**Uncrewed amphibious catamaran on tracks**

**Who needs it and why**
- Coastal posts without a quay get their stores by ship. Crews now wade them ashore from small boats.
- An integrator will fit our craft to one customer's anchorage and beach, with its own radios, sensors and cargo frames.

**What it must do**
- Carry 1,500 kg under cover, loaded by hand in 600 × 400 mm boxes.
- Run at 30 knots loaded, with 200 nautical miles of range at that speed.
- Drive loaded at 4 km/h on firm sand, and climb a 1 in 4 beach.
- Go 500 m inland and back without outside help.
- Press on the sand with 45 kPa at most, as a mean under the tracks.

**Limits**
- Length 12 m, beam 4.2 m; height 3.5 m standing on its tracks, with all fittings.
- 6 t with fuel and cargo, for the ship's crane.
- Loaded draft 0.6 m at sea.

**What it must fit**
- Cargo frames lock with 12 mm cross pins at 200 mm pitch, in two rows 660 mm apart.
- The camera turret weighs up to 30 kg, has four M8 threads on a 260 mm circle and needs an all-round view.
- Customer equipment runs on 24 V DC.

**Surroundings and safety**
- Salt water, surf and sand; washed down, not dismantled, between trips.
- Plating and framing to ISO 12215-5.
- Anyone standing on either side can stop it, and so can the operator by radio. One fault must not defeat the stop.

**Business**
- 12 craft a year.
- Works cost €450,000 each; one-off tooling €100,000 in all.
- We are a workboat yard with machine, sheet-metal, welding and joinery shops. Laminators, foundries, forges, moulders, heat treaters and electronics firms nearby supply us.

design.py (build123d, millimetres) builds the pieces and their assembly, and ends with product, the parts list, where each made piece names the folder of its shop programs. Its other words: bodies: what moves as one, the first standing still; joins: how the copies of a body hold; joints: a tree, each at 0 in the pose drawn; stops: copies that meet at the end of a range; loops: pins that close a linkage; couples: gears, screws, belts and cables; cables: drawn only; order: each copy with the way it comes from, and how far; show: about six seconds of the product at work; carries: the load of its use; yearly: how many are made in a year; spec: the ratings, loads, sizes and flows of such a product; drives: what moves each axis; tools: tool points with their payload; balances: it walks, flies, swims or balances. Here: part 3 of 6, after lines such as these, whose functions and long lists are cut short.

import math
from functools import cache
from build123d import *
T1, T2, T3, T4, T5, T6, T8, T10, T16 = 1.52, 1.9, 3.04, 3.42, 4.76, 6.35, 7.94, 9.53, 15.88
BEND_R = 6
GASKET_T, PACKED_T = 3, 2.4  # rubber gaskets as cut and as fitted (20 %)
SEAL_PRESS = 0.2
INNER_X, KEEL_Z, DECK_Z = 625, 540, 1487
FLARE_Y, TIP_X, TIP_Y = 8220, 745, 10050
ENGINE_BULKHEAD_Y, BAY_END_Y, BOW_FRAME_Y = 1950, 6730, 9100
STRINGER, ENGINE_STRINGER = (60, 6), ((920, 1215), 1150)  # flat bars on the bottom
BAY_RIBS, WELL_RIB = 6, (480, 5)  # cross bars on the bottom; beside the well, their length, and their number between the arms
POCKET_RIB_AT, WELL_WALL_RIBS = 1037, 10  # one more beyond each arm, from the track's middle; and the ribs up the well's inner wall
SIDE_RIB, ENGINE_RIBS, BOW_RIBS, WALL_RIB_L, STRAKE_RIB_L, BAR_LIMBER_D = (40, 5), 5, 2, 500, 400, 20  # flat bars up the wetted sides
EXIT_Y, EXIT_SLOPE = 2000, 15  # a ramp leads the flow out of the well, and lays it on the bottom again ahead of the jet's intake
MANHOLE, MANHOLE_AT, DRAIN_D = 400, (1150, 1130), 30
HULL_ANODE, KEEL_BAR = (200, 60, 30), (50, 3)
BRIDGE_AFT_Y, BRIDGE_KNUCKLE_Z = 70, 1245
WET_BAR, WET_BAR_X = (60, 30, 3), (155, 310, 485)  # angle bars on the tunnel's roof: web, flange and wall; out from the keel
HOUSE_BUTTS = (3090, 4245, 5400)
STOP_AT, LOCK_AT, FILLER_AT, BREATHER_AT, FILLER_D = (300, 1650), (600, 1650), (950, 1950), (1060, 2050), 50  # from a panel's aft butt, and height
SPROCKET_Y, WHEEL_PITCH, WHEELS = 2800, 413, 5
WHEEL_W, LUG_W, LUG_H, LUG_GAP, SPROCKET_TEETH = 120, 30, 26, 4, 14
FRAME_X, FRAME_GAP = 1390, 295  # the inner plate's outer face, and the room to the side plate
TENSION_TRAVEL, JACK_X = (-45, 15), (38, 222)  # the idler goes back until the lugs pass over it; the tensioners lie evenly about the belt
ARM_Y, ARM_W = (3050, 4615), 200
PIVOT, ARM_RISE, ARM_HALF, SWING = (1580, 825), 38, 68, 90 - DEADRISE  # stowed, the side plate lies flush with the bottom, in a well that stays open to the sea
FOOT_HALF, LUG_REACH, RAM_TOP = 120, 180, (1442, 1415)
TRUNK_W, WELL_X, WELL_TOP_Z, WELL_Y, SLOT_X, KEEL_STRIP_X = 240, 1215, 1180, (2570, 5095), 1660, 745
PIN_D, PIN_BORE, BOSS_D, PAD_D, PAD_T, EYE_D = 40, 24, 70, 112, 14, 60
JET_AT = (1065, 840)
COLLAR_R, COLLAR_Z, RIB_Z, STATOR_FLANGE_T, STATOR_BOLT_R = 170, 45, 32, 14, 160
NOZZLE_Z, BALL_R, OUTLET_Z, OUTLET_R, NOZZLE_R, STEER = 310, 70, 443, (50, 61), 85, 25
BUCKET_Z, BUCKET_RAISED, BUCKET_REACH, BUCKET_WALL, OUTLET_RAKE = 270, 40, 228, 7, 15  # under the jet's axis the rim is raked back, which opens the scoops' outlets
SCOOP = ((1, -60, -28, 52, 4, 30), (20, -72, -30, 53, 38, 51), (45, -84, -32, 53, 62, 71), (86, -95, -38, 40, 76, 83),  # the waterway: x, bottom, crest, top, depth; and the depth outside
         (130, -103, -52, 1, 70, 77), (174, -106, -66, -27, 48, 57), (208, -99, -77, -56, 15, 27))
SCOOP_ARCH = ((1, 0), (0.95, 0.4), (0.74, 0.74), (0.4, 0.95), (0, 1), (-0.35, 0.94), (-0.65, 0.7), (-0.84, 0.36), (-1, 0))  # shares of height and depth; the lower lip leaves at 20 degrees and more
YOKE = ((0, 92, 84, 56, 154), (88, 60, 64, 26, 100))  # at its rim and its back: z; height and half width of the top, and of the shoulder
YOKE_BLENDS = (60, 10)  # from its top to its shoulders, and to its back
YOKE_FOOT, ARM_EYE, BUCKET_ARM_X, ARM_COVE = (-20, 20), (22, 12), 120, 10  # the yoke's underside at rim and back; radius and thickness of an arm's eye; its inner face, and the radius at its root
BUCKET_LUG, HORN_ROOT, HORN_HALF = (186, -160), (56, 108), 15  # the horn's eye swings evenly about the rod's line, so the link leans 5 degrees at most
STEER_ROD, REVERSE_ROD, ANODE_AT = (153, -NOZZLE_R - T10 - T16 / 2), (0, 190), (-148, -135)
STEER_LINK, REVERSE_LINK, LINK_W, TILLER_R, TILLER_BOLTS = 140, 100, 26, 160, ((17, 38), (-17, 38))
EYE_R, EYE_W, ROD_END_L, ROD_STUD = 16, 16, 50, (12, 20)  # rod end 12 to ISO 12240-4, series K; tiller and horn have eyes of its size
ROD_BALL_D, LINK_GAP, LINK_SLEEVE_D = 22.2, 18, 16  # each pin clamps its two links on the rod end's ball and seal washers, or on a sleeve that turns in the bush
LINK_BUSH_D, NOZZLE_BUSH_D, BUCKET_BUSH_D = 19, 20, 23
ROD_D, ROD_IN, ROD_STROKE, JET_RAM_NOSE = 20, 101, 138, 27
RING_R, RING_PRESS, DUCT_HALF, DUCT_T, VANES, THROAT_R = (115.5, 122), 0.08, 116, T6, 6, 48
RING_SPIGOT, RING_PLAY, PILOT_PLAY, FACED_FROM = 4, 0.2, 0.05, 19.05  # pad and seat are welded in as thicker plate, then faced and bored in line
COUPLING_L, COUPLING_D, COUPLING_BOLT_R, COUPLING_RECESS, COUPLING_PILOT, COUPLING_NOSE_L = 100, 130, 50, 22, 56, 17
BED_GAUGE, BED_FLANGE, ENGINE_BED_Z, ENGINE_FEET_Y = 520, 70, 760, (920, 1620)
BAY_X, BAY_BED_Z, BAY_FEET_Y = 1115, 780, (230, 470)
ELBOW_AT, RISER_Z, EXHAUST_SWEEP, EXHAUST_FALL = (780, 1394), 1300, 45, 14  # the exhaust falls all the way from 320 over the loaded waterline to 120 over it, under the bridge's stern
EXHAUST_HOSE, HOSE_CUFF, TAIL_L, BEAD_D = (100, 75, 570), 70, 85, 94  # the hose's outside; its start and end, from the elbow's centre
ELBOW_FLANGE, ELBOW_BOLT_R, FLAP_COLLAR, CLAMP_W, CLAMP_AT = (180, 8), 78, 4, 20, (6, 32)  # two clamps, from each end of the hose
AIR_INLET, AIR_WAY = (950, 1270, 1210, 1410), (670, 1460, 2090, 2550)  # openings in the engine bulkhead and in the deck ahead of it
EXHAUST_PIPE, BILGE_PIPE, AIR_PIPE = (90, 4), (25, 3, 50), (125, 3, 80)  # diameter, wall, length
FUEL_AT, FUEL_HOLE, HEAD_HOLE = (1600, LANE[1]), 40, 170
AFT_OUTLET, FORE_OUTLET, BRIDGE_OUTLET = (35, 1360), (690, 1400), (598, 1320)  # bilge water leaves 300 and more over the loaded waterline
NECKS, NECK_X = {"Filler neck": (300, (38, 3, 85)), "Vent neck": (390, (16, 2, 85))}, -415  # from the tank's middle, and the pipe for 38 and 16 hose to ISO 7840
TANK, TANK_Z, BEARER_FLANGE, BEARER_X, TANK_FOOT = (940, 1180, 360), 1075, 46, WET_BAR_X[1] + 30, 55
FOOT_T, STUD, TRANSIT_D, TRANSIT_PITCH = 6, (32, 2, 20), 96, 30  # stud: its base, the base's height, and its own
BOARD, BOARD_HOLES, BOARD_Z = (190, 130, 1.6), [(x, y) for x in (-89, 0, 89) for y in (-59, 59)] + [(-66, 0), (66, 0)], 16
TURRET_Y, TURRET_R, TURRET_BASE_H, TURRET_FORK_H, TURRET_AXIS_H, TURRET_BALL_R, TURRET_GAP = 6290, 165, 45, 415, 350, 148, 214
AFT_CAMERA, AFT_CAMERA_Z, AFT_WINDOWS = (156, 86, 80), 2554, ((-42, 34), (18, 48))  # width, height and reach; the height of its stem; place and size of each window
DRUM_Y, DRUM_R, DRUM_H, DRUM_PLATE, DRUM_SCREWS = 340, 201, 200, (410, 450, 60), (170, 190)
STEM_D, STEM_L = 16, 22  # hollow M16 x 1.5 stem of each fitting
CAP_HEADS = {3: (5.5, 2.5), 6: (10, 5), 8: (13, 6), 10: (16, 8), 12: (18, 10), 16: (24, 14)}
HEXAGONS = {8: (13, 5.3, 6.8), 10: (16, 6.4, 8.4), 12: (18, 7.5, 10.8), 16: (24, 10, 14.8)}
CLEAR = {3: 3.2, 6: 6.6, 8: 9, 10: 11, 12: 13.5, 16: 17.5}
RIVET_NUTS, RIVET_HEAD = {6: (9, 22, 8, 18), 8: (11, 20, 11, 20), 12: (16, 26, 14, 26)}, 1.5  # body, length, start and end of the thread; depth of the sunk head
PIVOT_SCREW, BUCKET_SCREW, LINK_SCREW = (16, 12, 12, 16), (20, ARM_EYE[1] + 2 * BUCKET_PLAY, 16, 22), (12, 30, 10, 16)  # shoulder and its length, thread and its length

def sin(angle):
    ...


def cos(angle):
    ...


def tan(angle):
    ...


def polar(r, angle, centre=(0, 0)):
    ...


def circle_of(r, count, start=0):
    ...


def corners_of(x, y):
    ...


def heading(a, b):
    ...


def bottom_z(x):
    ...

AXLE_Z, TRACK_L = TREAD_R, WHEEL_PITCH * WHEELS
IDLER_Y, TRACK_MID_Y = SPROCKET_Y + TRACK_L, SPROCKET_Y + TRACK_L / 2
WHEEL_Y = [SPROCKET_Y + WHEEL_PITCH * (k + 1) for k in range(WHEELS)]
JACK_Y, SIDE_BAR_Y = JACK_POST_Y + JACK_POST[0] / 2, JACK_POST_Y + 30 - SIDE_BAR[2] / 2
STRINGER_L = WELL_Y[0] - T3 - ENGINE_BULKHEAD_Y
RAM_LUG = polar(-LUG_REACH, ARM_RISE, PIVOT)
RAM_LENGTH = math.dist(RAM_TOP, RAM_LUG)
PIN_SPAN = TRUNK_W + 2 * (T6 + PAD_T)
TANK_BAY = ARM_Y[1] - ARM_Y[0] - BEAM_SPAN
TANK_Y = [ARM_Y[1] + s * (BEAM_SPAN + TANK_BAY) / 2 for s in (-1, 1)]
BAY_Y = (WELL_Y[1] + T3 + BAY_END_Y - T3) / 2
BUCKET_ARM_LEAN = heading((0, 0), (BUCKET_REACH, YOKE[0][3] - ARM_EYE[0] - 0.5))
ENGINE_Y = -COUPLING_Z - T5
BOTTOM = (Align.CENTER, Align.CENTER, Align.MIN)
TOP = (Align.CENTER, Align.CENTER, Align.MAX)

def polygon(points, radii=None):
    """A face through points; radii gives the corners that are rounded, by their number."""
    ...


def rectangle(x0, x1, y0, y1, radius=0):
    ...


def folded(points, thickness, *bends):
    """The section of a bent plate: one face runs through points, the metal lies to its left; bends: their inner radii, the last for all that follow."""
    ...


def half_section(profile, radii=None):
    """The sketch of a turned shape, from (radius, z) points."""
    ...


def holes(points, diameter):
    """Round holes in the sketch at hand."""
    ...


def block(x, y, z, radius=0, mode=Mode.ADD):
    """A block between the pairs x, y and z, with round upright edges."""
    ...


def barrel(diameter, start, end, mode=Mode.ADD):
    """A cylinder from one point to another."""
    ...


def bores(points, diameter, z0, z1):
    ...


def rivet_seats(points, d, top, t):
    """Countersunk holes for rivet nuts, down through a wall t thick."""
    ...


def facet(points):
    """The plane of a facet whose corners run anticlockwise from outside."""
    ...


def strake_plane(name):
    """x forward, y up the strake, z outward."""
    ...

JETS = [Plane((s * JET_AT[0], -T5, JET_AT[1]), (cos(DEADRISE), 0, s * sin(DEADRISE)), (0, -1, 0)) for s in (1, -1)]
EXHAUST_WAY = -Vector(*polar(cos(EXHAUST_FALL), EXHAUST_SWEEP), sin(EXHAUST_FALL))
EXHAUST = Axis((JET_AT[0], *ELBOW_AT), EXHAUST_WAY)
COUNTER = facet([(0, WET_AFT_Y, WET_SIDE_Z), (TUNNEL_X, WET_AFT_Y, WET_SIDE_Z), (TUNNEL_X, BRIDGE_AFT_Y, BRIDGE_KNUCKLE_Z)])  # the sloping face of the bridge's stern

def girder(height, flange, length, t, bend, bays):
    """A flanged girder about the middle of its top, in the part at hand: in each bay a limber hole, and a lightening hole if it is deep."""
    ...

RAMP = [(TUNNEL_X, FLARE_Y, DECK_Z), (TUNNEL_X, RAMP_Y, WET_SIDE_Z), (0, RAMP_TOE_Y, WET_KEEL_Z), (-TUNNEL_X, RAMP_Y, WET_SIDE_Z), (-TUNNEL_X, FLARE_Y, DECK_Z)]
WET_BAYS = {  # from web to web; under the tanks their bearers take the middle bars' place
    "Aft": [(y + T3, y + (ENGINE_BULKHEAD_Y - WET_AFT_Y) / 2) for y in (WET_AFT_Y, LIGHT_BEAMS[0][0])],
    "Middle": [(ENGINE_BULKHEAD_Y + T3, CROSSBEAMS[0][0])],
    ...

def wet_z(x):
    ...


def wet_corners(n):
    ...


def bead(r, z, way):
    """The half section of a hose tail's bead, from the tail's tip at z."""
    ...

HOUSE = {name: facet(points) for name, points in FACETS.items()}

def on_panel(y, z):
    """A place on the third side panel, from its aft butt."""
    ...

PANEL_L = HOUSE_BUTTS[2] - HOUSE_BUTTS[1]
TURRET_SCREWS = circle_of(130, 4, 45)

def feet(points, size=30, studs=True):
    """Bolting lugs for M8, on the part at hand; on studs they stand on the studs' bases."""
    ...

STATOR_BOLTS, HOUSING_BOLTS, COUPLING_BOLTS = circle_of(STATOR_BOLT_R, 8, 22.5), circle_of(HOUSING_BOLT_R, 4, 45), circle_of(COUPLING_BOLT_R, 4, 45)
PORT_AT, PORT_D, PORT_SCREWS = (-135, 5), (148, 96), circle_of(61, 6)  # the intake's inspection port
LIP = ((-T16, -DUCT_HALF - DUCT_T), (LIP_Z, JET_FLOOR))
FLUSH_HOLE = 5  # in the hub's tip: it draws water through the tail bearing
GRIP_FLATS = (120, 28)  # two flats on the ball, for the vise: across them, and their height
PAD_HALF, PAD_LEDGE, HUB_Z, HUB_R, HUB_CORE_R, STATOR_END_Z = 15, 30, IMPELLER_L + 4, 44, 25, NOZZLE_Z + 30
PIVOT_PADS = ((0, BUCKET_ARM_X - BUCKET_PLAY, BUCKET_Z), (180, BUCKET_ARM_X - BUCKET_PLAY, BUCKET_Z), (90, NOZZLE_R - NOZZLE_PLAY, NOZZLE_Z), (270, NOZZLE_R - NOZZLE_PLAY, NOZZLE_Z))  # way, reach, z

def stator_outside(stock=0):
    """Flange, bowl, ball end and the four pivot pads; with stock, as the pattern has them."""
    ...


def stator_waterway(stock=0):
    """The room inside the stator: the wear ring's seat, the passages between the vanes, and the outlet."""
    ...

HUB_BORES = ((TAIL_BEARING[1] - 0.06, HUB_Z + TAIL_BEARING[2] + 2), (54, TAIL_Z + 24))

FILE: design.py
def make_stator():
    with BuildPart() as stator:
        add(stator_outside())
        add(stator_waterway(), mode=Mode.SUBTRACT)
        for diameter, end in HUB_BORES:
            bores([(0, 0)], diameter, HUB_Z, end)
        bores(STATOR_BOLTS, CLEAR[8], COLLAR_Z, COLLAR_Z + STATOR_FLANGE_T)
        bores([(0, 0)], FLUSH_HOLE, HUB_BORES[1][1], STATOR_END_Z)
        for s in (1, -1):
            block(sorted((s * GRIP_FLATS[0] / 2, s * NOZZLE_R)), (-BALL_R, BALL_R), (STATOR_END_Z - GRIP_FLATS[1], STATOR_END_Z), mode=Mode.SUBTRACT)
        for way, reach, z in PIVOT_PADS:
            d, length = (BUCKET_SCREW if z == BUCKET_Z else PIVOT_SCREW)[2:]
            barrel(d, (*polar(reach, way), z), (*polar(reach - length - 4, way), z), Mode.SUBTRACT)
    return stator.part


def nozzle_profile():
    """(radius, z) from the pivot: outside from mouth to outlet, then inside back again."""
    end = OUTLET_Z - NOZZLE_Z
    return [(NOZZLE_R, 20), (NOZZLE_R, 52), (OUTLET_R[1], 112), (OUTLET_R[1], end - 1), (OUTLET_R[1] - 1, end), (OUTLET_R[0], end), (OUTLET_R[0], 108), (77, 20)]


def make_nozzle():
    with BuildPart() as nozzle:
        revolve(half_section(nozzle_profile()), Axis.Z)
    return nozzle.part


def make_nozzle_ear(tiller):
    """Welded on the nozzle: x across, y aft. The lower one carries the tiller."""
    with BuildPart() as ear:
        with BuildSketch():
            with Locations((0, 16)):
                RectangleRounded(56, 72, 18)
            holes([(0, 0)], NOZZLE_BUSH_D)
            if tiller:
                holes(TILLER_BOLTS, 10)
        extrude(amount=T10)
    return ear.part


def make_tiller():
    """Two bolts set it square under the lower ear, in the steering rod's plane, and it is then welded all round; the pivot screw's head lies in its hole."""
    with BuildPart() as tiller:
        with BuildSketch():
            add(polygon([(-34, -26), (30, -26), (TILLER_R, -EYE_R), (TILLER_R, EYE_R), (24, 58), (-34, 58)], {0: 24, 4: 24, 5: 24}))
            with Locations((TILLER_R, 0)):
                Circle(EYE_R)
            holes([(TILLER_R, 0)], LINK_BUSH_D)
            holes(TILLER_BOLTS, CLEAR[10])
            holes([(0, 0)], 2 * PIVOT_SCREW[2] + 4)
        extrude(amount=T16)
    return tiller.part


def scoop(outside):
    """The starboard scoop's outside, or its waterway, which starts at the splitter's edge; both run on a little past the rim."""
    wires, wall, under = [], BUCKET_WALL * outside, 2 if outside else 4
    for k, (x, low, crest, high, depth, back) in enumerate(SCOOP):
        x, depth = (x * (k > 0), back) if outside else (x, depth)
        low, high = low - 1.2 * wall, high + wall * (1 + 0.4 * (k > 3))
        arch = [(x, crest + abs((high if u > 0 else low) - crest) * u, (depth + under) * v - under) for u, v in SCOOP_ARCH]
        wires.append(Wire([Edge.make_spline(arch, parameters=list(range(9))), Edge.make_line(arch[-1], arch[0])]))
    return Solid.make_loft(wires)


YOKE_BACK = Plane((0, YOKE_FOOT[1], YOKE[1][0] - 2), (1, 0, 0), (0, sin(BUCKET_ARM_LEAN), cos(BUCKET_ARM_LEAN)))  # square to the arms, for the gate


def yoke():
    """The beam over the scoops, which ties the horn to both arms."""
    sections = [Plane.XY.offset(z) * polygon([(-wide, foot), (wide, foot), (wide, shoulder), (narrow, top), (-narrow, top), (-wide, shoulder)], dict.fromkeys((3, 4), YOKE_BLENDS[0]))
                for (z, top, narrow, shoulder, wide), foot in zip(YOKE, YOKE_FOOT)]
    beam = Solid.make_loft([section.outer_wire() for section in sections], ruled=True).split(YOKE_BACK, Keep.BOTTOM)
    return beam.fillet(YOKE_BLENDS[1], beam.faces().filter_by(YOKE_BACK)[0].edges().sort_by(Axis.Y)[3:])


def bucket_arm():
    """The starboard arm: from its eye it thickens to the yoke's shoulder, against the side thrust of steering astern."""
    (r, t), (*_, shoulder, wide) = ARM_EYE, YOKE[0]
    lean = 90 - BUCKET_ARM_LEAN
    with BuildPart(mode=Mode.PRIVATE) as arm:
        with BuildSketch(Plane.YZ.offset(BUCKET_ARM_X - ARM_COVE)):
            add(polygon([polar(r, lean + 90, (0, -BUCKET_REACH)), polar(r, lean - 90, (0, -BUCKET_REACH)), (shoulder, 0), (shoulder - 2 * r - 1, 0)]))
            with Locations((0, -BUCKET_REACH)):
                Circle(r)
        extrude(amount=wide - BUCKET_ARM_X + ARM_COVE)
        extrude(Plane.XZ * rectangle(0, BUCKET_ARM_X, -2 * BUCKET_REACH, 0.5, ARM_COVE), 2 * shoulder, both=True, mode=Mode.SUBTRACT)
        block((0, BUCKET_ARM_X), (-r, r), (-BUCKET_REACH, 0), mode=Mode.SUBTRACT)  # the cove ends over the waterway
        taper = polygon([(wide, 0), (BUCKET_ARM_X + t, r - BUCKET_REACH), (BUCKET_ARM_X + t, -2 * r - BUCKET_REACH), (2 * wide, -2 * r - BUCKET_REACH)])
        extrude(Plane.XZ * taper, 2 * shoulder, both=True, mode=Mode.SUBTRACT)
    return arm.part


def horn_room():
    """The wedge that the horn lies in: as wide as an eye between the links, and flared to the yoke."""
    half = [(EYE_W / 2, BUCKET_LUG[1] - 2 * EYE_R), (EYE_W / 2, BUCKET_LUG[1] + EYE_R + 4), (HORN_HALF, 0), (HORN_HALF, YOKE[1][0])]
    return Solid.extrude(Plane.XZ * polygon([*half, *((-x, z) for x, z in half[::-1])]), (0, 2 * BUCKET_LUG[0], 0))


def bucket_horn():
    """The horn that the reverse links work on."""
    (low, high), lean = HORN_ROOT, heading((sum(HORN_ROOT) / 2, 0), BUCKET_LUG)
    with BuildPart(mode=Mode.PRIVATE) as horn:
        with BuildSketch(Plane.YZ):
            add(polygon([(low, 60), (low, 0), polar(EYE_R, lean - 90, BUCKET_LUG), polar(EYE_R, lean + 90, BUCKET_LUG), (high, 0), (high - 40, 60)]))
            with Locations(BUCKET_LUG):
                Circle(EYE_R)
        extrude(amount=2 * HORN_HALF, both=True)
        add(horn_room(), mode=Mode.INTERSECT)
    return horn.part

def behind_rim():
    """The room aft of the bucket's rim: square to the jet above its axis, and raked back below."""
    reach = 2 * BUCKET_REACH
    return Solid.extrude(Plane.YZ.offset(-reach) * polygon([(reach, 0), (0, 0), (-reach, reach * tan(OUTLET_RAKE)), (-reach, reach), (reach, reach)]), (2 * reach, 0, 0))


def bucket_body():
    """The bucket's outside."""
    with BuildPart() as body:
        add(scoop(outside=True))
        mirror(about=Plane.YZ)
        add(yoke())
        add(behind_rim(), mode=Mode.INTERSECT)
        add([bucket_arm(), bucket_arm().mirror(Plane.YZ), bucket_horn()])
    return body.part


def bucket_waterways():
    return [scoop(outside=False), scoop(outside=False).mirror(Plane.YZ)]


def make_bucket():
    """One casting with its arms and horn. The splitter parts the jet, and twin scoops throw it forward, outward and 28 degrees down, under the transom; z = 0 is the rim."""
    with BuildPart() as bucket:
        add(bucket_body())
        add(bucket_waterways(), mode=Mode.SUBTRACT)
        barrel(LINK_BUSH_D, (-EYE_W, *BUCKET_LUG), (EYE_W, *BUCKET_LUG), Mode.SUBTRACT)
        barrel(BUCKET_BUSH_D, (-2 * BUCKET_ARM_X, 0, -BUCKET_REACH), (2 * BUCKET_ARM_X, 0, -BUCKET_REACH), Mode.SUBTRACT)
    return bucket.part


def make_link(length):
    """One of a pair, which hold the pins in double shear."""
    with BuildPart() as link:
        with BuildSketch():
            with Locations((length / 2, 0)):
                SlotCenterToCenter(length, LINK_W)
            holes([(0, 0), (length, 0)], LINK_SCREW[0])
        extrude(amount=T6)
    return link.part


def make_jet_cylinder():
    """Bought: 32 bore, with a stroke sensor."""
    gland, nose = ROD_D / 2 + 0.05, JET_RAM_NOSE / 2
    with BuildPart() as cylinder:
        revolve(half_section([(gland, 31), (nose, 31), (nose, 0), (22, 0), (22, -196), (0, -196), (0, -22 - ROD_STROKE), (16, -22 - ROD_STROKE), (16, -6), (gland, -6)]), Axis.Z)
        barrel(16, (0, 0, -196), (0, 0, -214))
    return cylinder.part


def make_jet_rod():
    """Bought: the cylinder's rod, with a stud for its rod end; z = 0 is that one's eye."""
    r, piston, (stud, length) = ROD_D / 2, -(ROD_IN + ROD_STROKE + T16 + 6), ROD_STUD
    with BuildPart() as rod:
        revolve(half_section([(0, -ROD_END_L), (r, -ROD_END_L), (r, piston), (15.95, piston), (15.95, piston - 16), (0, piston - 16)]), Axis.Z)
        barrel(stud, (0, 0, -ROD_END_L), (0, 0, length - ROD_END_L))
    return rod.part


def make_rod_end():
    """Bought: screwed tight against the rod's shoulder."""
    with BuildPart() as end:
        revolve(half_section([(0, -ROD_END_L), (8.75, -ROD_END_L), (8.75, -EYE_R - 2), (5, 3 - EYE_R), (0, 3 - EYE_R)]), Axis.Z)
        hexagon(19, -ROD_END_L, 6.5 - ROD_END_L)
        barrel(2 * EYE_R, (-6, 0, 0), (6, 0, 0))
        Sphere(ROD_BALL_D / 2 + 0.03, rotation=(0, 90, 0), mode=Mode.SUBTRACT)
        bores([(0, 0)], ROD_STUD[0], -ROD_END_L, ROD_STUD[1] + 2 - ROD_END_L)
    return end.part


def make_rod_ball():
    """Bought: the rod end's ball, drawn as one with its two seal washers."""
    with BuildPart() as ball:
        Sphere(ROD_BALL_D / 2)
        Cylinder(ROD_BALL_D, EYE_W, mode=Mode.INTERSECT)
        Cylinder(LINK_SLEEVE_D / 2, LINK_GAP)
        bores([(0, 0)], LINK_SCREW[0], -LINK_GAP, LINK_GAP)
    return ball.part


# ---------------------------------------------------------------- Fuel tanks

TANK_LIFT, HEAD_D, HEAD_SCREWS = 14, (230, 170), circle_of(100, 8)
HEAD_Z = TANK[2] + T3 + PACKED_T
TANK_FEET = corners_of(BEARER_X, TANK[1] / 2 + TANK_FOOT - 18)


def make_tank_tub():
    half = TANK[0] / 2
    with BuildPart() as tub:
        with BuildSketch(Plane.XZ):
            add(folded([(-half, TANK[2]), (-half, 0), (half, 0), (half, TANK[2])], T3))
        extrude(amount=TANK[1] / 2, both=True)
    return tub.part


def make_tank_end():
    """Its foot bolts down on the bearers."""
    with BuildPart() as end:
        with BuildSketch(Plane.YZ):
            add(folded([(0, TANK[2] + T3 + 5), (0, -TANK_LIFT), (TANK_FOOT, -TANK_LIFT)], T4))
        extrude(amount=TANK[0] / 2 + 5, both=True)
        bores([(s * BEARER_X, TANK_FOOT - 18) for s in (1, -1)], CLEAR[8], -TANK_LIFT - 1, 0)
    return end.part


def make_tank_baffle():
    half = TANK[0] / 2 - T3
    with BuildPart() as baffle:
        with BuildSketch():
            add(rectangle(-half, half, T3, TANK[2]))
            holes([(s * half, z) for s in (1, -1) for z in (T3, TANK[2])], 100)
            with Locations((0, TANK[2] / 2)), GridLocations(280, 0, 3, 1):
                Circle(70, mode=Mode.SUBTRACT)
        extrude(amount=T1)
    return baffle.part


def make_tank_top():
    """It is welded to both baffles through the head's opening."""
    with BuildPart() as top:
        with BuildSketch():
            Rectangle(TANK[0] + 8, TANK[1])
            Circle(HEAD_D[1] / 2 - 5, mode=Mode.SUBTRACT)
            holes(HEAD_SCREWS, CLEAR[6])
            for y, (d, wall, _) in NECKS.values():
                holes([(NECK_X, y)], d - 2 * wall)
        extrude(amount=T3)
    return top.part


def make_tank_head():
    """Bought: inspection plate with pickup, shut-off valve, return and level sender."""
    with BuildPart() as head:
        Cylinder(HEAD_D[0] / 2, 4, align=BOTTOM)
        barrel(60, (0, 45, 4), (0, 45, 20))
        barrel(14, (40, -20, 4), (40, -20, 25 - TANK[2]))
        for x in (40, -40):
            block((x - 12, x + 12), (-32, -8), (4, 26), 3)
        bores(HEAD_SCREWS, CLEAR[6], 0, 4)
    return head.part


def make_tank_bearer():
    """It stands on the tunnel's roof, in line with the middle wet bars, and backs it against slamming."""
    with BuildPart() as bearer:
        girder(TANK_Z - wet_z(WET_BAR_X[1] + T5), BEARER_FLANGE, TANK_BAY, T5, BEND_R, 2)
        rivet_seats([(BEARER_X - WET_BAR_X[1], y) for _, y in TANK_FEET[:2]], 8, 0, T5)
    return bearer.part


# ---------------------------------------------------------------- Bought machinery

ENGINE_FEET = [(s * BED_GAUGE / 2, y - ENGINE_Y) for y in ENGINE_FEET_Y for s in (1, -1)]
RISER_BOLTS = [(x, ELBOW_AT[0] - ENGINE_Y + y) for x, y in circle_of(ELBOW_BOLT_R, 4)]
ENGINE_FOOT_Z = ENGINE_BED_Z - JET_AT[1]
UNIT_STUDS = {
    "Valve bank": corners_of(85, 185), "Control case": [(0, 125), (0, -125)], "Computer case": [(0, 165), (0, -165)], "Power box": [(240, 0), (-240, 0)],
    "Stop button": [(0, 58), (0, -58)], "Bilge pump": [(70, 0), (-70, 0)], "Strainer": [(0, 78), (0, -78)], "Extinguisher": [(0, 80), (0, -80)],
    "Latch case": [(0, 44), (0, -44)], "Blower": [(0, 155), (0, -155)], "Fire damper": [(130, 0), (-130, 0)], "Bay cover": [(x + 70, y) for x, y in corners_of(270, 625)],
}


def make_engine():
    """Four-cylinder marine diesel with its clutch; the origin is the output flange's face, y forward."""
    riser_y, riser_z = ELBOW_AT[0] - ENGINE_Y, RISER_Z - JET_AT[1]
    with BuildPart() as engine:
        barrel(200, (0, 32, 0), (0, 170, 0))  # clutch
        barrel(340, (0, 170, 0), (0, 270, 0))  # flywheel housing, SAE 4
        block((-115, 115), (290, 960), (-172, -50), 30)  # sump
        block((-155, 155), (270, 990), (-60, 270), 25)  # block
        block((-125, 125), (300, 980), (270, 400), 20)  # head
        block((-100, 100), (320, 960), (400, 470), 45)  # rocker cover
        block((-130, 130), (990, 1040), (-70, 380), 20)  # timing case
        barrel(170, (0, 1040, 0), (0, 1085, 0))  # crank pulley
        barrel(150, (195, 330, 330), (195, 900, 330))  # heat exchanger
        block((-255, -110), (380, 860), (250, 410), 25)  # charge cooler
        barrel(190, (-70, 150, 330), (90, 150, 330))  # turbocharger
        barrel(70, (0, 150, 330), (0, 320, 330))
        barrel(160, (90, 150, 330), (250, 150, 330))  # air filter
        barrel(140, (176, 860, 150), (176, 1040, 150))  # alternator
        barrel(100, (-190, 280, 60), (-190, 500, 60))  # starter
        barrel(96, (-185, 700, 110), (-185, 700, 240))  # fuel filter
        barrel(100, (0, riser_y, 330), (0, riser_y, riser_z))  # dry riser
        barrel(ELBOW_FLANGE[0], (0, riser_y, riser_z - 14), (0, riser_y, riser_z))
        bores([(0, riser_y)], 80, 360, riser_z)
        bores(RISER_BOLTS, 8, riser_z - 14, riser_z)
        for x, y in ENGINE_FEET:
            block((x - 30, x + 30), (y - 22, y + 130), (ENGINE_FOOT_Z, ENGINE_FOOT_Z + 8), 10)
            barrel(58, (x, y + 85, ENGINE_FOOT_Z), (x, y + 85, -10))  # rubber mount
            block((min(x, 0) - 28, max(x, 0) + 28), (y + 55, y + 115), (-14, 6), 10)
        bores(ENGINE_FEET, CLEAR[12], ENGINE_FOOT_Z, ENGINE_FOOT_Z + 8)
        barrel(50.1, (0, 32, 0), (0, 130, 0), Mode.SUBTRACT)
    return engine.part


def make_engine_output():
    """The clutch's output shaft with its elastic flange, in the jet's frame; its pilot centres it in the coupling."""
    pilot = (COUPLING_PILOT - PILOT_PLAY) / 2
    with BuildPart() as output:
        revolve(half_section([(0, 0), (20, 0), (20, 5), (pilot - 1, 5), (pilot, 4), (pilot, 0), (COUPLING_D / 2, 0), (COUPLING_D / 2, -22),
                              (40, -22), (40, -31.8), (25, -31.8), (25, -129.8), (0, -129.8)]), Axis.Z)
        bores(COUPLING_BOLTS, 12, -22, 0)
    return output.part


def make_exhaust_elbow():
    """Bought: it mixes the cooling water into the gas, and bolts to the riser facing either side; x is the way out."""
    (flange, t), (d, wall), r = ELBOW_FLANGE, EXHAUST_PIPE, EXHAUST_PIPE[0] / 2
    spigot = Plane((0, 0, ELBOW_AT[1] - RISER_Z), (0, 1, 0), (cos(EXHAUST_FALL), 0, -sin(EXHAUST_FALL)))
    tip = EXHAUST_HOSE[1] + HOSE_CUFF
    with BuildPart() as elbow:
        revolve(half_section([(0, 0), (flange / 2, 0), (flange / 2, t), (r + 10, t), (r + 10, spigot.origin.Z + r + 14), (0, spigot.origin.Z + r + 14)], {4: 20}), Axis.Z)
        revolve(spigot * half_section([(0, 0), (0, tip), *bead(r, tip, -1), (r, 0)]), Axis(spigot.origin, spigot.z_dir))
        barrel(d - 2 * wall, spigot.origin, spigot.from_local_coords((0, 0, tip)), Mode.SUBTRACT)
        bores([(0, 0)], d, 0, spigot.origin.Z + r)
        bores(circle_of(ELBOW_BOLT_R, 4, EXHAUST_SWEEP), CLEAR[8], 0, t)
    return elbow.part


def make_exhaust_hose():
    """Bought, as it sits on the two beads: its humps take the engine's motion."""
    (outside, start, end), bore = EXHAUST_HOSE, (EXHAUST_PIPE[0] - SEAL_PRESS) / 2
    r, half = outside / 2, (end - start) / 2
    tip = half - HOSE_CUFF
    wall = [(r, 0), (r, 20), (r + 12, 40), (r + 12, 60), (r, 80), (r, half), (bore, half), *bead(bore, tip, 1)[::-1], (bore - 1, tip - FLAP_COLLAR), (bore - 4, tip - FLAP_COLLAR),
            (bore - 4, 80), (bore + 12, 58), (bore + 12, 42), (bore - 4, 20), (bore - 4, 0)]
    with BuildPart() as hose:
        revolve(half_section(wall, {2: 15, 3: 15}), Axis.Z)
        mirror(about=Plane.XY)
    return hose.part


def make_hose_clamp():
    """Bought, drawn up on its hose; its bolt is drawn as one with it."""
    r = (EXHAUST_HOSE[0] - 2 * SEAL_PRESS) / 2
    with BuildPart() as clamp:
        Cylinder(r + 1, CLAMP_W, align=BOTTOM)
        barrel(12, (r + 5, -30, CLAMP_W / 2), (r + 5, 30, CLAMP_W / 2))
        bores([(0, 0)], 2 * r, 0, CLAMP_W)
    return clamp.part


def bay_feet(stations):
    return [(s * BED_GAUGE / 2, y) for y in stations for s in (1, -1)]


PACK_FEET, BATTERY_FEET = bay_feet((-BAY_FEET_Y[1], BAY_FEET_Y[1])), bay_feet((-BAY_FEET_Y[0], BAY_FEET_Y[0]))


def make_power_pack():
    """48 V motor and inverter, SAE B variable pump, reservoir, filter and air-blast cooler on one tray."""
    with BuildPart() as pack:
        feet(PACK_FEET, 50, studs=False)
        block((-220, 220), (60, 440), (FOOT_T, 400), 30)  # reservoir
        barrel(110, (120, 330, 400), (120, 330, 470))  # return filter
        barrel(60, (-130, 330, 400), (-130, 330, 440))  # breather
        barrel(250, (-80, -430, 150), (-80, -120, 150))  # motor
        block((-190, 30), (-400, -150), (FOOT_T, 60), 10)
        barrel(150, (-80, -120, 150), (-80, 60, 150))  # pump
        block((-180, 20), (-390, -160), (260, 340), 12)  # inverter
        block((130, 220), (-420, -20), (FOOT_T, 380), 10)  # cooler
        barrel(300, (85, -220, 200), (130, -220, 200))  # its fan
    return pack.part


def make_battery(traction):
    """The 48 V pack of the ground drive, or a 24 V battery, in a bolt-down case."""
    half, height = (245, 300) if traction else (85, 230)
    with BuildPart() as battery:
        feet(BATTERY_FEET if traction else bay_feet((0,)), 50, studs=False)
        block((-235, 235), (-half, half), (0, height), 12)
        for x in (-180, 180):
            barrel(24, (x, 0, height), (x, 0, height + 20))
    return battery.part


def make_valve_bank():
    """Inlet and four proportional sections on CAN: track, rams, steering, reverse."""
    with BuildPart() as bank:
        feet(UNIT_STUDS["Valve bank"])
        block((-60, 60), (-160, 160), (FOOT_T, 110), 6)
        for k in range(5):
            y = 60 * (k - 2)
            block((-125, -60), (y - 22, y + 22), (25, 100), 6)
            barrel(34, (60, y, 65), (105, y, 65))
    return bank.part


def make_case(name, x, y, height):
    """A sealed, finned case on two studs."""
    with BuildPart() as case:
        feet(UNIT_STUDS[name])
        block((-x, x), (-y, y), (0, height), 12)
        for k in range(-3, 4):
            block((k * x / 4 - 3, k * x / 4 + 3), (15 - y, y - 15), (height, height + 14))
    return case.part


CASE, CASE_SCREWS, CASE_GLANDS, STOP_GLANDS = (125, 100, 70), corners_of(114, 89), (-40, 0, 40), (-62, -30, 30, 62)


def make_control_case():
    """A die-cast box with bosses for the board, three cable entries in each end, and in its aft side one for each of the four stop cables."""
    x, y, height = CASE
    with BuildPart() as case:
        feet(UNIT_STUDS["Control case"])
        block((-x, x), (-y, y), (0, height), 10)
        block((4 - x, x - 4), (4 - y, y - 4), (4, height), 6, Mode.SUBTRACT)
        for u, v in CASE_SCREWS:
            barrel(18, (u, v, 4), (u, v, height))
        for u, v in BOARD_HOLES:
            barrel(7, (u, v, 4), (u, v, BOARD_Z))
        bores(CASE_SCREWS, 6, height - 16, height)
        bores(BOARD_HOLES, 3, 6, BOARD_Z)
        for v in CASE_GLANDS:
            for s in (1, -1):
                barrel(26, (s * x, v, 45), (s * (x + 18), v, 45))
                barrel(14, (s * (x - 5), v, 45), (s * (x + 18), v, 45), Mode.SUBTRACT)
        for u in STOP_GLANDS:
            barrel(22, (u, -y, 45), (u, -y - 18, 45))
            barrel(8, (u, 5 - y, 45), (u, -y - 18, 45), Mode.SUBTRACT)
    return case.part


def make_control_lid():
    with BuildPart() as lid:
        block((-CASE[0], CASE[0]), (-CASE[1], CASE[1]), (0, 4), 10)
        bores(CASE_SCREWS, CLEAR[6], 0, 4)
    return lid.part


def make_board():
    """The drive controller, bare."""
    with BuildPart() as board:
        with BuildSketch():
            Rectangle(*BOARD[:2])
            holes(BOARD_HOLES, CLEAR[3])
        extrude(amount=BOARD[2])
    return board.part


def make_stop_button():
    with BuildPart() as button:
        feet(UNIT_STUDS["Stop button"])
        block((-36, 36), (-36, 36), (0, 62), 8)
        revolve(half_section([(0, 62), (14, 62), (14, 82), (20, 84), (20, 96), (0, 99)]), Axis.Z)
    return button.part


def make_bilge_pump():
    with BuildPart() as pump:
        feet(UNIT_STUDS["Bilge pump"])
        revolve(half_section([(0, 0), (48, 0), (48, 45), (38, 55), (38, 140), (0, 140)], {4: 10}), Axis.Z)
        barrel(25, (0, 0, 140), (0, 0, 165))
    return pump.part


def make_strainer():
    """Seacock and strainer for an engine's cooling water."""
    with BuildPart() as strainer:
        feet(UNIT_STUDS["Strainer"], 70)
        revolve(half_section([(0, 0), (32, 0), (32, 70), (55, 85), (55, 220), (60, 220), (60, 240), (0, 240)]), Axis.Z)
        barrel(32, (0, 0, 190), (85, 0, 190))
        bores([(0, 0)], 38, 0, 200)
    return strainer.part


def make_extinguisher():
    with BuildPart() as bottle:
        feet(UNIT_STUDS["Extinguisher"], 40)
        block((-20, 20), (-45, 45), (FOOT_T, 30))
        revolve(Plane.XY.offset(66) * polygon([(-150, 0), (-150, 55), (150, 55), (150, 14), (195, 14), (195, 0)], {1: 20, 2: 35}), Axis((0, 0, 66), (1, 0, 0)))
    return bottle.part


TRANSIT_WAYS = [(0, 0), *circle_of(TRANSIT_PITCH, 7)]


def make_grommet(ways, diameter):
    """Carries an engine's two fuel hoses, or a tank sender's lead, through 3 mm plate."""
    r = FUEL_HOLE / 2
    with BuildPart() as grommet:
        revolve(half_section([(0, -6), (r - 1, -6), (r + 0.2, -4), (r + 0.2, T3), (r + 5, T3), (r + 5, T3 + 4), (0, T3 + 4)]), Axis.Z)
        bores([(x, 0) for x in ways], diameter, -6, T3 + 4)
    return grommet.part


def make_flap(pipe, collar=0):
    """A rubber sleeve in an outlet, whose flap keeps the sea out of a stopped engine or pump; the exhaust's has a collar, which is trapped between tail and hose."""
    r = pipe[0] / 2 - pipe[1] + 0.2
    bore = r - max(1.5, r // 10)
    with BuildPart() as flap:
        revolve(half_section([(0, 12), (bore, 12), (bore, 0), (r, 0), (r, 39), (r - 1, 40), (bore, 40), (bore, 14), (0, 14)]), Axis.Z)
        if collar:
            revolve(Plane.XZ * rectangle(bore, r + 2.5, -collar, 0), Axis.Z)
    return flap.part


def make_transit():
    """A rubber cable transit for eight lines, whose lip snaps behind 3 mm plate; the inserts that close each way on its line are left out."""
    r = TRANSIT_D / 2
    with BuildPart() as transit:
        revolve(half_section([(0, -12), (r - 2, -12), (r + 3, -2), (r + 3, 0), (r + 0.2, 0), (r + 0.2, T3), (r + 8, T3), (r + 8, T3 + 6), (0, T3 + 6)]), Axis.Z)
        bores(TRANSIT_WAYS, 22, -12, T3 + 6)
    return transit.part


def make_manhole():
    """A weld-in frame with its cover, which the middle nut draws onto its seal."""
    r = MANHOLE / 2
    with BuildPart() as manhole:
        revolve(half_section([(0, -10), (r, -10), (r, 0), (r + 20, 0), (r + 20, 5), (r - 10, 5), (r - 10, 9), (0, 9)]), Axis.Z)
        hexagon(24, 9, 22)
    return manhole.part


def make_access_hatch(size):
    """A frame that is bedded on the deck, with its sealed lid and two turn catches."""
    x, y, radius = size[0] / 2, size[1] / 2, size[2]
    with BuildPart() as hatch:
        block((-x - 22, x + 22), (-y - 22, y + 22), (0, 8), radius + 22)
        block((1 - x, x - 1), (1 - y, y - 1), (-T3, 14), radius - 1)
        bores([(0, y - 50), (0, 50 - y)], 50, 8, 14)
    return hatch.part


def make_drain_plug():
    """A weld-in socket, flush on the wet side, with its screw plug; it is drawn ashore."""
    r = DRAIN_D / 2
    with BuildPart() as plug:
        revolve(half_section([(0, -T5), (r, -T5), (r, 0), (r + 8, 0), (r + 8, 2), (r + 4, 5), (0, 5)]), Axis.Z)
        hexagon(10, 0, 5, Mode.SUBTRACT)
    return plug.part


def make_hull_anode():
    """Cast on an aluminium strap, whose ends are welded down."""
    length, width, height = HULL_ANODE
    with BuildPart() as anode:
        block((-length / 2 - 30, length / 2 + 30), (-12, 12), (0, 3))
        block((-length / 2, length / 2), (-width / 2, width / 2), (0, height), 25)
    return anode.part


BLOWER = (260, 170, 210, 150)  # scroll, its depth, and the reach of inlet and outlet


def make_blower():
    """Draws the hot air off the top of an engine room; x is up."""
    scroll, depth, inlet, outlet = BLOWER
    with BuildPart() as blower:
        feet(UNIT_STUDS["Blower"], 40)
        barrel(scroll, (0, 0, 0), (0, 0, depth))
        barrel(AIR_PIPE[0], (0, 0, depth), (0, 0, inlet))
        barrel(AIR_PIPE[0], (0, 0, depth / 2), (outlet, 0, depth / 2))
    return blower.part


DAMPER_DEPTH = 80


def make_damper():
    """Over an engine room's air inlet: a solenoid holds its blades open while the engine runs, and a spring shuts them. x is up; the blades are drawn open, as one with the frame."""
    x, y = (AIR_INLET[3] - AIR_INLET[2]) / 2, (AIR_INLET[1] - AIR_INLET[0]) / 2
    with BuildPart() as damper:
        feet(UNIT_STUDS["Fire damper"], 40)
        block((-x - 10, x + 10), (-y - 15, y + 15), (0, 3), 6)
        block((-x - 2, x + 2), (-y - 2, y + 2), (0, DAMPER_DEPTH))
        block((-x, x), (-y, y), (0, DAMPER_DEPTH), mode=Mode.SUBTRACT)
        for u in (-2 * x / 3, 0, 2 * x / 3):
            block((u - 1, u + 1), (-y, y), (5, DAMPER_DEPTH - 5))
        for s in (1, -1):
            block((x, x + 50), sorted((s * (y - 100), s * y)), (15, DAMPER_DEPTH), 4)  # solenoid and spring
    return damper.part


# ---------------------------------------------------------------- Bought fittings on the roof and deck

def stem():
    """The threaded stem under a fitting, in the part at hand."""
    barrel(STEM_D, (0, 0, 0), (0, 0, -STEM_L))


def make_turret_base():
    with BuildPart() as base:
        revolve(half_section([(0, -25), (22, -25), (22, 0), (TURRET_R, 0), (TURRET_R, TURRET_BASE_H - 1), (90, TURRET_BASE_H - 1), (90, TURRET_BASE_H + 30), (0, TURRET_BASE_H + 30)]), Axis.Z)
        bores(TURRET_SCREWS, 8, 0, 22)
    return base.part


def make_turret_fork():
    half = TURRET_GAP / 2
    with BuildPart() as fork:
        revolve(half_section([(0, TURRET_BASE_H + 30.1), (90.1, TURRET_BASE_H + 30.1), (90.1, TURRET_BASE_H), (TURRET_R, TURRET_BASE_H), (TURRET_R, TURRET_FORK_H),
                              (half - 20, TURRET_FORK_H + 42), (0, TURRET_FORK_H + 42)], {4: 8}), Axis.Z)
        cradle = polygon([(-half, 190), (half, 190), (half, 600), (-half, 600)], {0: 20, 1: 20})
        extrude(Plane.XZ * cradle, TURRET_R + 10, both=True, mode=Mode.SUBTRACT)
        for s in (1, -1):
            slope = Plane((0, s * 60, 200), (1, 0, 0), (0, s * cos(40), -sin(40)))
            extrude(slope * rectangle(-half + 2, half - 2, *sorted((0, -s * 200)), 60), 200, mode=Mode.SUBTRACT)
        barrel(50.1, (-half - 25, 0, TURRET_AXIS_H), (half + 25, 0, TURRET_AXIS_H), Mode.SUBTRACT)
    return fork.part


def make_turret_ball():
    """Daylight camera, thermal camera and rangefinder look forward from it."""
    half = TURRET_GAP / 2
    with BuildPart() as ball:
        Sphere(TURRET_BALL_R, rotation=(0, 90, 0))
        block((1 - half, half - 1), (-200, TURRET_BALL_R - 28), (-200, 200), mode=Mode.INTERSECT)
        barrel(50, (-half - 24.9, 0, 0), (half + 24.9, 0, 0))
        for x, z, d in ((-34, 18, 70), (42, 26, 46), (18, -46, 36)):
            barrel(d, (x, TURRET_BALL_R - 34, z), (x, TURRET_BALL_R, z), Mode.SUBTRACT)
    return ball.part


def make_wind_sensor():
    with BuildPart() as post:
        revolve(half_section([(0, 0), (23, 0), (23, 66), (43, 72), (43, 104), (0, 108)]), Axis.Z)
        revolve(half_section([(0, 128), (43, 128), (43, 184), (0, 190)], {2: 5}), Axis.Z)
        for x, y in circle_of(35, 4, 10):
            barrel(7, (x, y, 100), (x, y, 132))
        stem()
    return post.part


def make_aerial():
    with BuildPart() as aerial:
        revolve(half_section([(0, 0), (16, 0), (16, 24), (12.5, 30), (12.5, 295), (0, 295)], {4: 6}), Axis.Z)
        stem()
    return aerial.part


def make_blade_aerial():
    with BuildPart() as blade:
        Cylinder(13, 4, align=BOTTOM)
        extrude(Plane.YZ * polygon([(-12, 3), (12, 3), (46, 64), (40, 64)]), 4, both=True)
        stem()
    return blade.part


SERVICE_SHAPES = {  # (radius, height) from the panel up
    "Outside stop": [(30, 0), (30, 3), (13, 3), (13, 18), (20, 20), (20, 30), (0, 33)],
    "Shore socket": [(20, 0), (20, 18), (17, 22), (0, 22)],
    "Tank breather": [(20, 0), (20, 10), (12, 18), (0, 20)],
    "Release lock": [(13, 0), (13, 1.5), (11, 3), (0, 3)],
}


def make_service_fitting(name):
    with BuildPart() as fitting:
        revolve(half_section([(0, 0), *SERVICE_SHAPES[name]]), Axis.Z)
        stem()
    return fitting.part


FILLER_L = 75


def make_filler():
    """Its tail takes 38 hose.."""
    r = FILLER_D / 2
    with BuildPart() as filler:
        revolve(half_section([(0, -6), (16, -6), (16, -FILLER_L), (19, -FILLER_L), (19, -30), (r, -24), (r, 0), (40, 0), (40, 4), (r + 2, 4), (r + 2, 8), (0, 8)]), Axis.Z)
        hexagon(12, 2, 8, Mode.SUBTRACT)
    return filler.part


def make_camera(size, windows):
    """A wedge that looks level from a 45 degree facet, with a screwed front cover and a bezel round each window; z = 0 is the facet."""
    width, height = size
    side = height * sin(45)
    face = Plane((0, -side / 2, side / 2), (1, 0, 0), (0, -cos(45), sin(45)))
    with BuildPart() as camera:
        extrude(Plane.YZ * polygon([(side, 0), (0, side), (-side, 0)], {1: 8}), width / 2, both=True)
        extrude(face * rectangle(6 - width / 2, width / 2 - 6, 9 - height / 2, height / 2 - 9, 12), 6)
        for x, y in corners_of(width / 2 - 15, height / 2 - 18):
            barrel(8, face.from_local_coords((x, y, 6)), face.from_local_coords((x, y, 8)))
        for x, d in windows:
            barrel(d + 8, face.from_local_coords((x, 0, 6)), face.from_local_coords((x, 0, 9)))
            barrel(d, face.from_local_coords((x, 0, 1)), face.from_local_coords((x, 0, 9)), Mode.SUBTRACT)
        stem()
    return camera.part


def make_aft_camera():
    """A level box with round corners, on a neck that meets the 45 degree facet: rear flange, four screw bosses, front cover and two bezels; z = 0 is the facet."""
    (width, height, reach), depth = AFT_CAMERA, 70
    level, x, y = Plane((0, 0, 0), (1, 0, 0), (0, -cos(45), sin(45))), width / 2, height / 2
    with BuildPart() as housing:
        block((-x, x), (-y, y), (reach - depth, reach), 22)
        block((-x - 5, x + 5), (-y - 5, y + 5), (reach - depth - 8, reach - depth), 12)
        block((20 - x, x - 20), (-y, y - 12), (-height, reach - depth), 10)
        block((6 - x, x - 6), (6 - y, y - 6), (reach, reach + 5), 24)
        for u, v in corners_of(x - 4, y - 4):
            barrel(16, (u, v, reach - depth), (u, v, reach - 4))
            barrel(8.5, (u, v, reach - 4), (u, v, reach + 1))
        for u, d in AFT_WINDOWS:
            barrel(d + 10, (u, 0, reach), (u, 0, reach + 9))
            bores([(u, 0)], d, reach, reach + 9)
    with BuildPart() as camera:
        add(level * housing.part)
        split(bisect_by=Plane.XY)
        stem()
    return camera.part


def make_nose_camera():
    """Bonded astride the ridge; the origin lies where the two facets' outer faces meet."""
    with BuildPart() as camera:
        block((-28, 28), (-62, 10), (-20, 22), 8)
        behind = polygon([(0, 0), (-300, -300), (300, -300)])
        add(Solid.extrude(Pos(0, 60 / cos(45), -60) * behind, (0, -120 / cos(45), 120)), mode=Mode.SUBTRACT)
        barrel(18, (0, 7, 9), (0, 11, 9), Mode.SUBTRACT)
    return camera.part


DRUM_STUDS = circle_of(120, 4)


def make_drum():
    """The satellite terminal on the aft deck."""
    with BuildPart() as drum:
        revolve(half_section([(0, -22), (12, -22), (12, 0), (DRUM_R, 0), (DRUM_R, DRUM_H), (0, DRUM_H)], {4: 3}), Axis.Z)
        bores(DRUM_STUDS, 8, 0, 20)
    return drum.part


def make_drum_plate():
    with BuildPart() as plate:
        with BuildSketch():
            RectangleRounded(*DRUM_PLATE)
            Circle(20, mode=Mode.SUBTRACT)
        extrude(amount=T8)
        with Locations(*((x, y, T8) for x, y in corners_of(*DRUM_SCREWS))):
            CounterSinkHole(CLEAR[6] / 2, 6.75, counter_sink_angle=90)
        with Locations(*(Location((x, y, 0), (180, 0, 0)) for x, y in DRUM_STUDS)):
            CounterSinkHole(CLEAR[8] / 2, 9, counter_sink_angle=90)
    return plate.part


# ---------------------------------------------------------------- Bought fasteners

def hexagon(flats, z0, z1, mode=Mode.ADD):
    extrude(Plane.XY.offset(z0) * polygon(circle_of(flats / 2 / cos(30), 6)), z1 - z0, mode=mode)


def make_cap_screw(d, length):
    head, key = CAP_HEADS[d]
    with BuildPart() as screw:
        revolve(half_section([(0, -length), (d / 2, -length), (d / 2, 0), (head / 2, 0), (head / 2, d), (0, d)]), Axis.Z)
        hexagon(key, 0.45 * d, d, Mode.SUBTRACT)
    return screw.part


def make_sunk_screw(d, length):
    with BuildPart() as screw:
        revolve(half_section([(0, -length), (d / 2, -length), (d / 2, -0.62 * d), (1.12 * d, 0), (0, 0)]), Axis.Z)
        hexagon(CAP_HEADS[d][1] - 1, -0.44 * d, 0, Mode.SUBTRACT)
    return screw.part


def make_bolt(d, length):
    with BuildPart() as bolt:
        Cylinder(d / 2, length, align=TOP)
        hexagon(HEXAGONS[d][0], 0, HEXAGONS[d][1])
    return bolt.part


def make_nut(d, height=None):
    with BuildPart() as nut:
        hexagon(HEXAGONS[d][0], 0, height or HEXAGONS[d][2])
        bores([(0, 0)], d, -1, 2 * d)
    return nut.part


def make_flange_nut(d):
    """Self-locking, to DIN 6926."""
    with BuildPart() as nut:
        Cylinder(1.09 * d, 0.15 * d, align=BOTTOM)
        hexagon(1.5 * d, 0, 0.9 * d)
        Cylinder(0.7 * d, 1.14 * d, align=BOTTOM)
        bores([(0, 0)], d, -1, 2 * d)
    return nut.part


def make_dowel(d, length):
    with BuildPart() as dowel:
        Cylinder(d / 2, length, align=BOTTOM)
        chamfer(dowel.edges().filter_by(GeomType.CIRCLE), 0.5)
    return dowel.part


def make_shoulder_screw(size):
    """z = 0 is the face that its shoulder seats on."""
    shoulder, length, d, thread = size
    with BuildPart() as screw:
        revolve(half_section([(0, -thread), (d / 2, -thread), (d / 2, 0), (shoulder / 2 - 0.025, 0), (shoulder / 2 - 0.025, length), (d, length), (d, length + d - 1), (0, length + d - 1)]), Axis.Z)
        hexagon(d * 2 / 3, length + 3, length + d, Mode.SUBTRACT)
    return screw.part


def make_rivet_nut(d):
    """Countersunk, as it is before it is set; z = 0 is the plate's face."""
    body, length, start, end = RIVET_NUTS[d]
    with BuildPart() as nut:
        revolve(half_section([(0, -length), (body / 2, -length), (body / 2, -RIVET_HEAD), (body / 2 + RIVET_HEAD, 0), (0, 0)]), Axis.Z)
        bores([(0, 0)], d + 1, -start, 0)
        bores([(0, 0)], d, -end - 1.5, 0)
    return nut.part


def make_stud(base, height, length):
    with BuildPart() as stud:
        Cylinder(base / 2, height, align=BOTTOM)
        Cylinder(4, length, align=BOTTOM)
    return stud.part


# ---------------------------------------------------------------- Where the copies lie: starboard first, then port

X, Y, Z = Vector(1, 0, 0), Vector(0, 1, 0), Vector(0, 0, 1)


def to_port(v):
    return Vector(-v.X, v.Y, v.Z)


def spot(origin, z=Z, x=None):
    return Plane(origin=origin, x_dir=x, z_dir=z).location


def twin(place):
    """The port place of a piece that is symmetric about its own XZ plane."""
    p = Plane(place)
    return spot(to_port(p.origin), to_port(p.z_dir), to_port(p.x_dir))


def both(*places):
    return [*places, *map(twin, places)]


def plates(thickness, *planes):
    """A flat plate serves on the port side turned over."""
    return [*(p.location for p in planes), *(spot(to_port(p.origin + p.z_dir * thickness), -to_port(p.z_dir), to_port(p.x_dir)) for p in planes)]


def within(frames, *places):
    return [(f.location if isinstance(f, Plane) else f) * p for f in frames for p in places]


def points(pattern, z, down=False):
    return [Location((x, y, z), (180 * down, 0, 0)) for x, y in pattern]


def on_bottom(x, y):
    return spot((x, y, bottom_z(x)), -strake_plane("bottom").z_dir, Y)


def on_wet_deck(y, x):
    return spot((x, y, wet_z(x)), -facet(wet_corners(1)).z_dir, Y)


def wet_bars(bay, lines=WET_BAR_X):
    """Their flanges point outboard."""
    places = [on_wet_deck(sum(ends) / 2, x) for ends in WET_BAYS[bay] for x in lines]
    return [*places, *(twin(place) * Rot(0, 0, 180) for place in places)]


def on_ramp(down):
    ramp = facet(RAMP)
    return spot(Vector(0, FLARE_Y, DECK_Z) + ramp.x_dir * down, -ramp.z_dir, X)


def on_port_panels(at):
    """The same place outside the fore and the aft vent panel."""
    return within(VENT_PANELS, twin(HOUSE["side"].location * Pos(*on_panel(*at), T2)))


def behind(fitting):
    """Inside the plating under a fitting: the deckhouse's sloping facets are thinner than its roof and the hulls' walls."""
    sloping = math.isclose(Plane(fitting).z_dir.Z, sin(45), abs_tol=0.01)
    return fitting * Location((0, 0, -T2 if sloping else -T3), (180, 0, 0))


def beside(x):
    """A plane along a jet or its bucket; plates grow to port from it."""
    return spot((x, 0, 0), -X, Z)


def on_pin(centre, y, way, keeper):
    """The end of a pin at station y, facing fore or aft; keeper is the angle toward its keeper."""
    return spot((centre[0], y, centre[1]), Y * way, Vector(cos(keeper), 0, sin(keeper)).cross(Y * way))


ARM_WAYS = list(zip(ARM_Y, (1, -1)))  # the pins go in from between the arms
HULL_PIN_SEATS = ((PIVOT, 90), (RAM_TOP, 270))
HULL_PINS = both(*(on_pin(c, y + s * PIN_SPAN / 2, s, keeper) for y, s in ARM_WAYS for c, keeper in HULL_PIN_SEATS))
HULL_PINS[4:] = [p * Rot(0, 0, 180) for p in HULL_PINS[4:]]
LUG_PINS = both(*(on_pin(RAM_LUG, y + s * ARM_W / 2, s, ARM_RISE + 180) for y, s in ARM_WAYS))
LUG_PINS[2:] = [p * Rot(0, 0, 180) for p in LUG_PINS[2:]]

BOSSES = within(HULL_PINS, Pos(0, 0, -PAD_T), Pos(0, 0, PAD_T - PIN_SPAN) * Rot(0, 180, 0))
PINS = HULL_PINS[:4] + LUG_PINS[:2] + HULL_PINS[4:] + LUG_PINS[2:]
RAM_WAY = Vector(RAM_TOP[0] - RAM_LUG[0], 0, RAM_TOP[1] - RAM_LUG[1]) / RAM_LENGTH
AXLES = both(*(spot((FRAME_X, y, AXLE_Z), X, Y) for y in WHEEL_Y))
MOTORS = both(spot((FRAME_X, SPROCKET_Y, AXLE_Z), X, Z))
SPROCKETS = within(MOTORS, Rot(0, 0, 180 / SPROCKET_TEETH))
IDLERS, ROAD_AXLES = AXLES[WHEELS - 1::WHEELS], [p for k, p in enumerate(AXLES, 1) if k % WHEELS]
TENSIONERS = both(*(spot((FRAME_X + x, JACK_Y, AXLE_Z), Y) for x in JACK_X))
WELL_END_L, WELL_MID_L = ARM_Y[0] - TRUNK_W / 2 - T6 - WELL_Y[0], ARM_Y[1] - ARM_Y[0] - TRUNK_W - 2 * T6
WELL_BAR_FOOT = bottom_z(WELL_X + T3 + STRINGER[0])

BUCKET = Pos(0, 0, BUCKET_Z) * Rot(-BUCKET_RAISED, 0, 0)
BUCKET_EYE = (BUCKET * Pos(0, BUCKET_LUG[0], BUCKET_REACH + BUCKET_LUG[1])).position
REVERSE_EYE = Vector(*REVERSE_ROD, BUCKET_EYE.Z - math.sqrt(REVERSE_LINK ** 2 - (BUCKET_EYE.Y - REVERSE_ROD[1]) ** 2))
TILLERS = within(JETS, spot((0, -NOZZLE_R - T10, NOZZLE_Z), -Y, X))
TILLER_EYE = Vector(TILLER_R, STEER_ROD[1], NOZZLE_Z)
STEER_EYE = Vector(*STEER_ROD, NOZZLE_Z - math.sqrt(STEER_LINK ** 2 - (TILLER_R - STEER_ROD[0]) ** 2))
LINKS = {STEER_LINK: spot(STEER_EYE, Y, TILLER_EYE - STEER_EYE), REVERSE_LINK: spot(REVERSE_EYE, X, BUCKET_EYE - REVERSE_EYE)}  # midway between a pair
LINK_SIDES = [Pos(0, 0, LINK_GAP / 2), Pos(0, 0, -LINK_GAP / 2 - T6)]
LINK_PINS = [link * Pos(x, 0, 0) for length, link in LINKS.items() for x in (0, length)]
PADS = [spot((*polar(reach, way), z), (cos(way), sin(way), 0)) for way, reach, z in PIVOT_PADS]
LIP_WAY = Vector(0, LIP[1][1] - LIP[0][1], LIP[1][0] - LIP[0][0]).normalized()
PORT_RING = beside(-DUCT_HALF - DUCT_T) * Pos(*PORT_AT)
PORT_COVER = PORT_RING * Pos(0, 0, T10 + PACKED_T)

TANKS = [Pos(0, y, TANK_Z + TANK_LIFT) * Rot(0, 0, turn) for y, turn in zip(TANK_Y, (0, 180))]
FLOORS = [Pos(0, ARM_Y[1], DECK_Z) * Rot(0, 0, turn) for turn in (180, 0)]
TURNED_OVER = Pos(0, 0, T3) * Rot(0, 180, 0)  # so both tanks have their necks to port
FLOOR_PLATES, TANK_TOPS = [FLOORS[0] * TURNED_OVER, FLOORS[1]], [TANKS[0] * Pos(0, 0, TANK[2]), TANKS[1] * Pos(0, 0, TANK[2]) * TURNED_OVER]
NECK_PLACES = {name: [tank * Pos(s * NECK_X, y, TANK[2] + T3) for tank, s in zip(TANKS, (1, -1))] for name, (y, _) in NECKS.items()}
ENGINES = [Pos(s * JET_AT[0], ENGINE_Y, JET_AT[1]) for s in (1, -1)]
EXHAUSTS = both(spot(EXHAUST.position, EXHAUST_WAY, EXHAUST_WAY.cross(COUNTER.z_dir).cross(EXHAUST_WAY)))
POWER_PACK, BATTERY = Pos(BAY_X, BAY_Y, BAY_BED_Z), Pos(-BAY_X, BAY_Y, BAY_BED_Z)
VENT_PANELS = [Pos(0, -k * PANEL_L, 0) for k in (0, 1)]
AIR_BOXES = within(VENT_PANELS, twin(Pos(0, HOUSE_BUTTS[1] + PANEL_L / 2, 0)))
SMALL_BATTERIES = [BATTERY * Pos(0, s * BAY_FEET_Y[1], 0) for s in (1, -1)]
BAY_RIB_Y = [BAY_Y + (BAY_END_Y - WELL_Y[1]) * ((k + 1) / (BAY_RIBS + 1) - 0.5) for k in range(BAY_RIBS)]
WELL_RIB_Y = [TRACK_MID_Y + WELL_MID_L * ((k + 1) / (WELL_RIB[1] + 1) - 0.5) for k in range(WELL_RIB[1])]
SIDE_RIB_Y = [ENGINE_BULKHEAD_Y * (k + 1) / (ENGINE_RIBS + 1) for k in range(ENGINE_RIBS)] + BAY_RIB_Y + [BAY_END_Y + STRINGER_L * (k + 1) / (BOW_RIBS + 1) for k in range(BOW_RIBS)]
POCKET_RIB_Y = [TRACK_MID_Y + s * POCKET_RIB_AT for s in (-1, 1)]
STRAKE_RIB_Y = SIDE_RIB_Y + [y + (STRINGER[1] + SIDE_RIB[1]) / 2 for y in WELL_RIB_Y + POCKET_RIB_Y]  # beside the well they lap the bars on the bottom
WELL_WALL_RIB_Y = [WELL_Y[0] + (WELL_Y[1] - WELL_Y[0]) * (k + 1) / (WELL_WALL_RIBS + 1) for k in range(WELL_WALL_RIBS)]
LOWER = strake_plane("lower")
EXITS = both(on_bottom((KEEL_STRIP_X + WELL_X - T3) / 2, EXIT_Y))
BILGE_OUTLETS = [*both(spot((INNER_X - 10, *AFT_OUTLET), X), spot((FORE_OUTLET[0], WELL_Y[1] - 7, FORE_OUTLET[1]), Y)), spot((BRIDGE_OUTLET[0], BRIDGE_AFT_Y - 10, BRIDGE_OUTLET[1]), Y)]
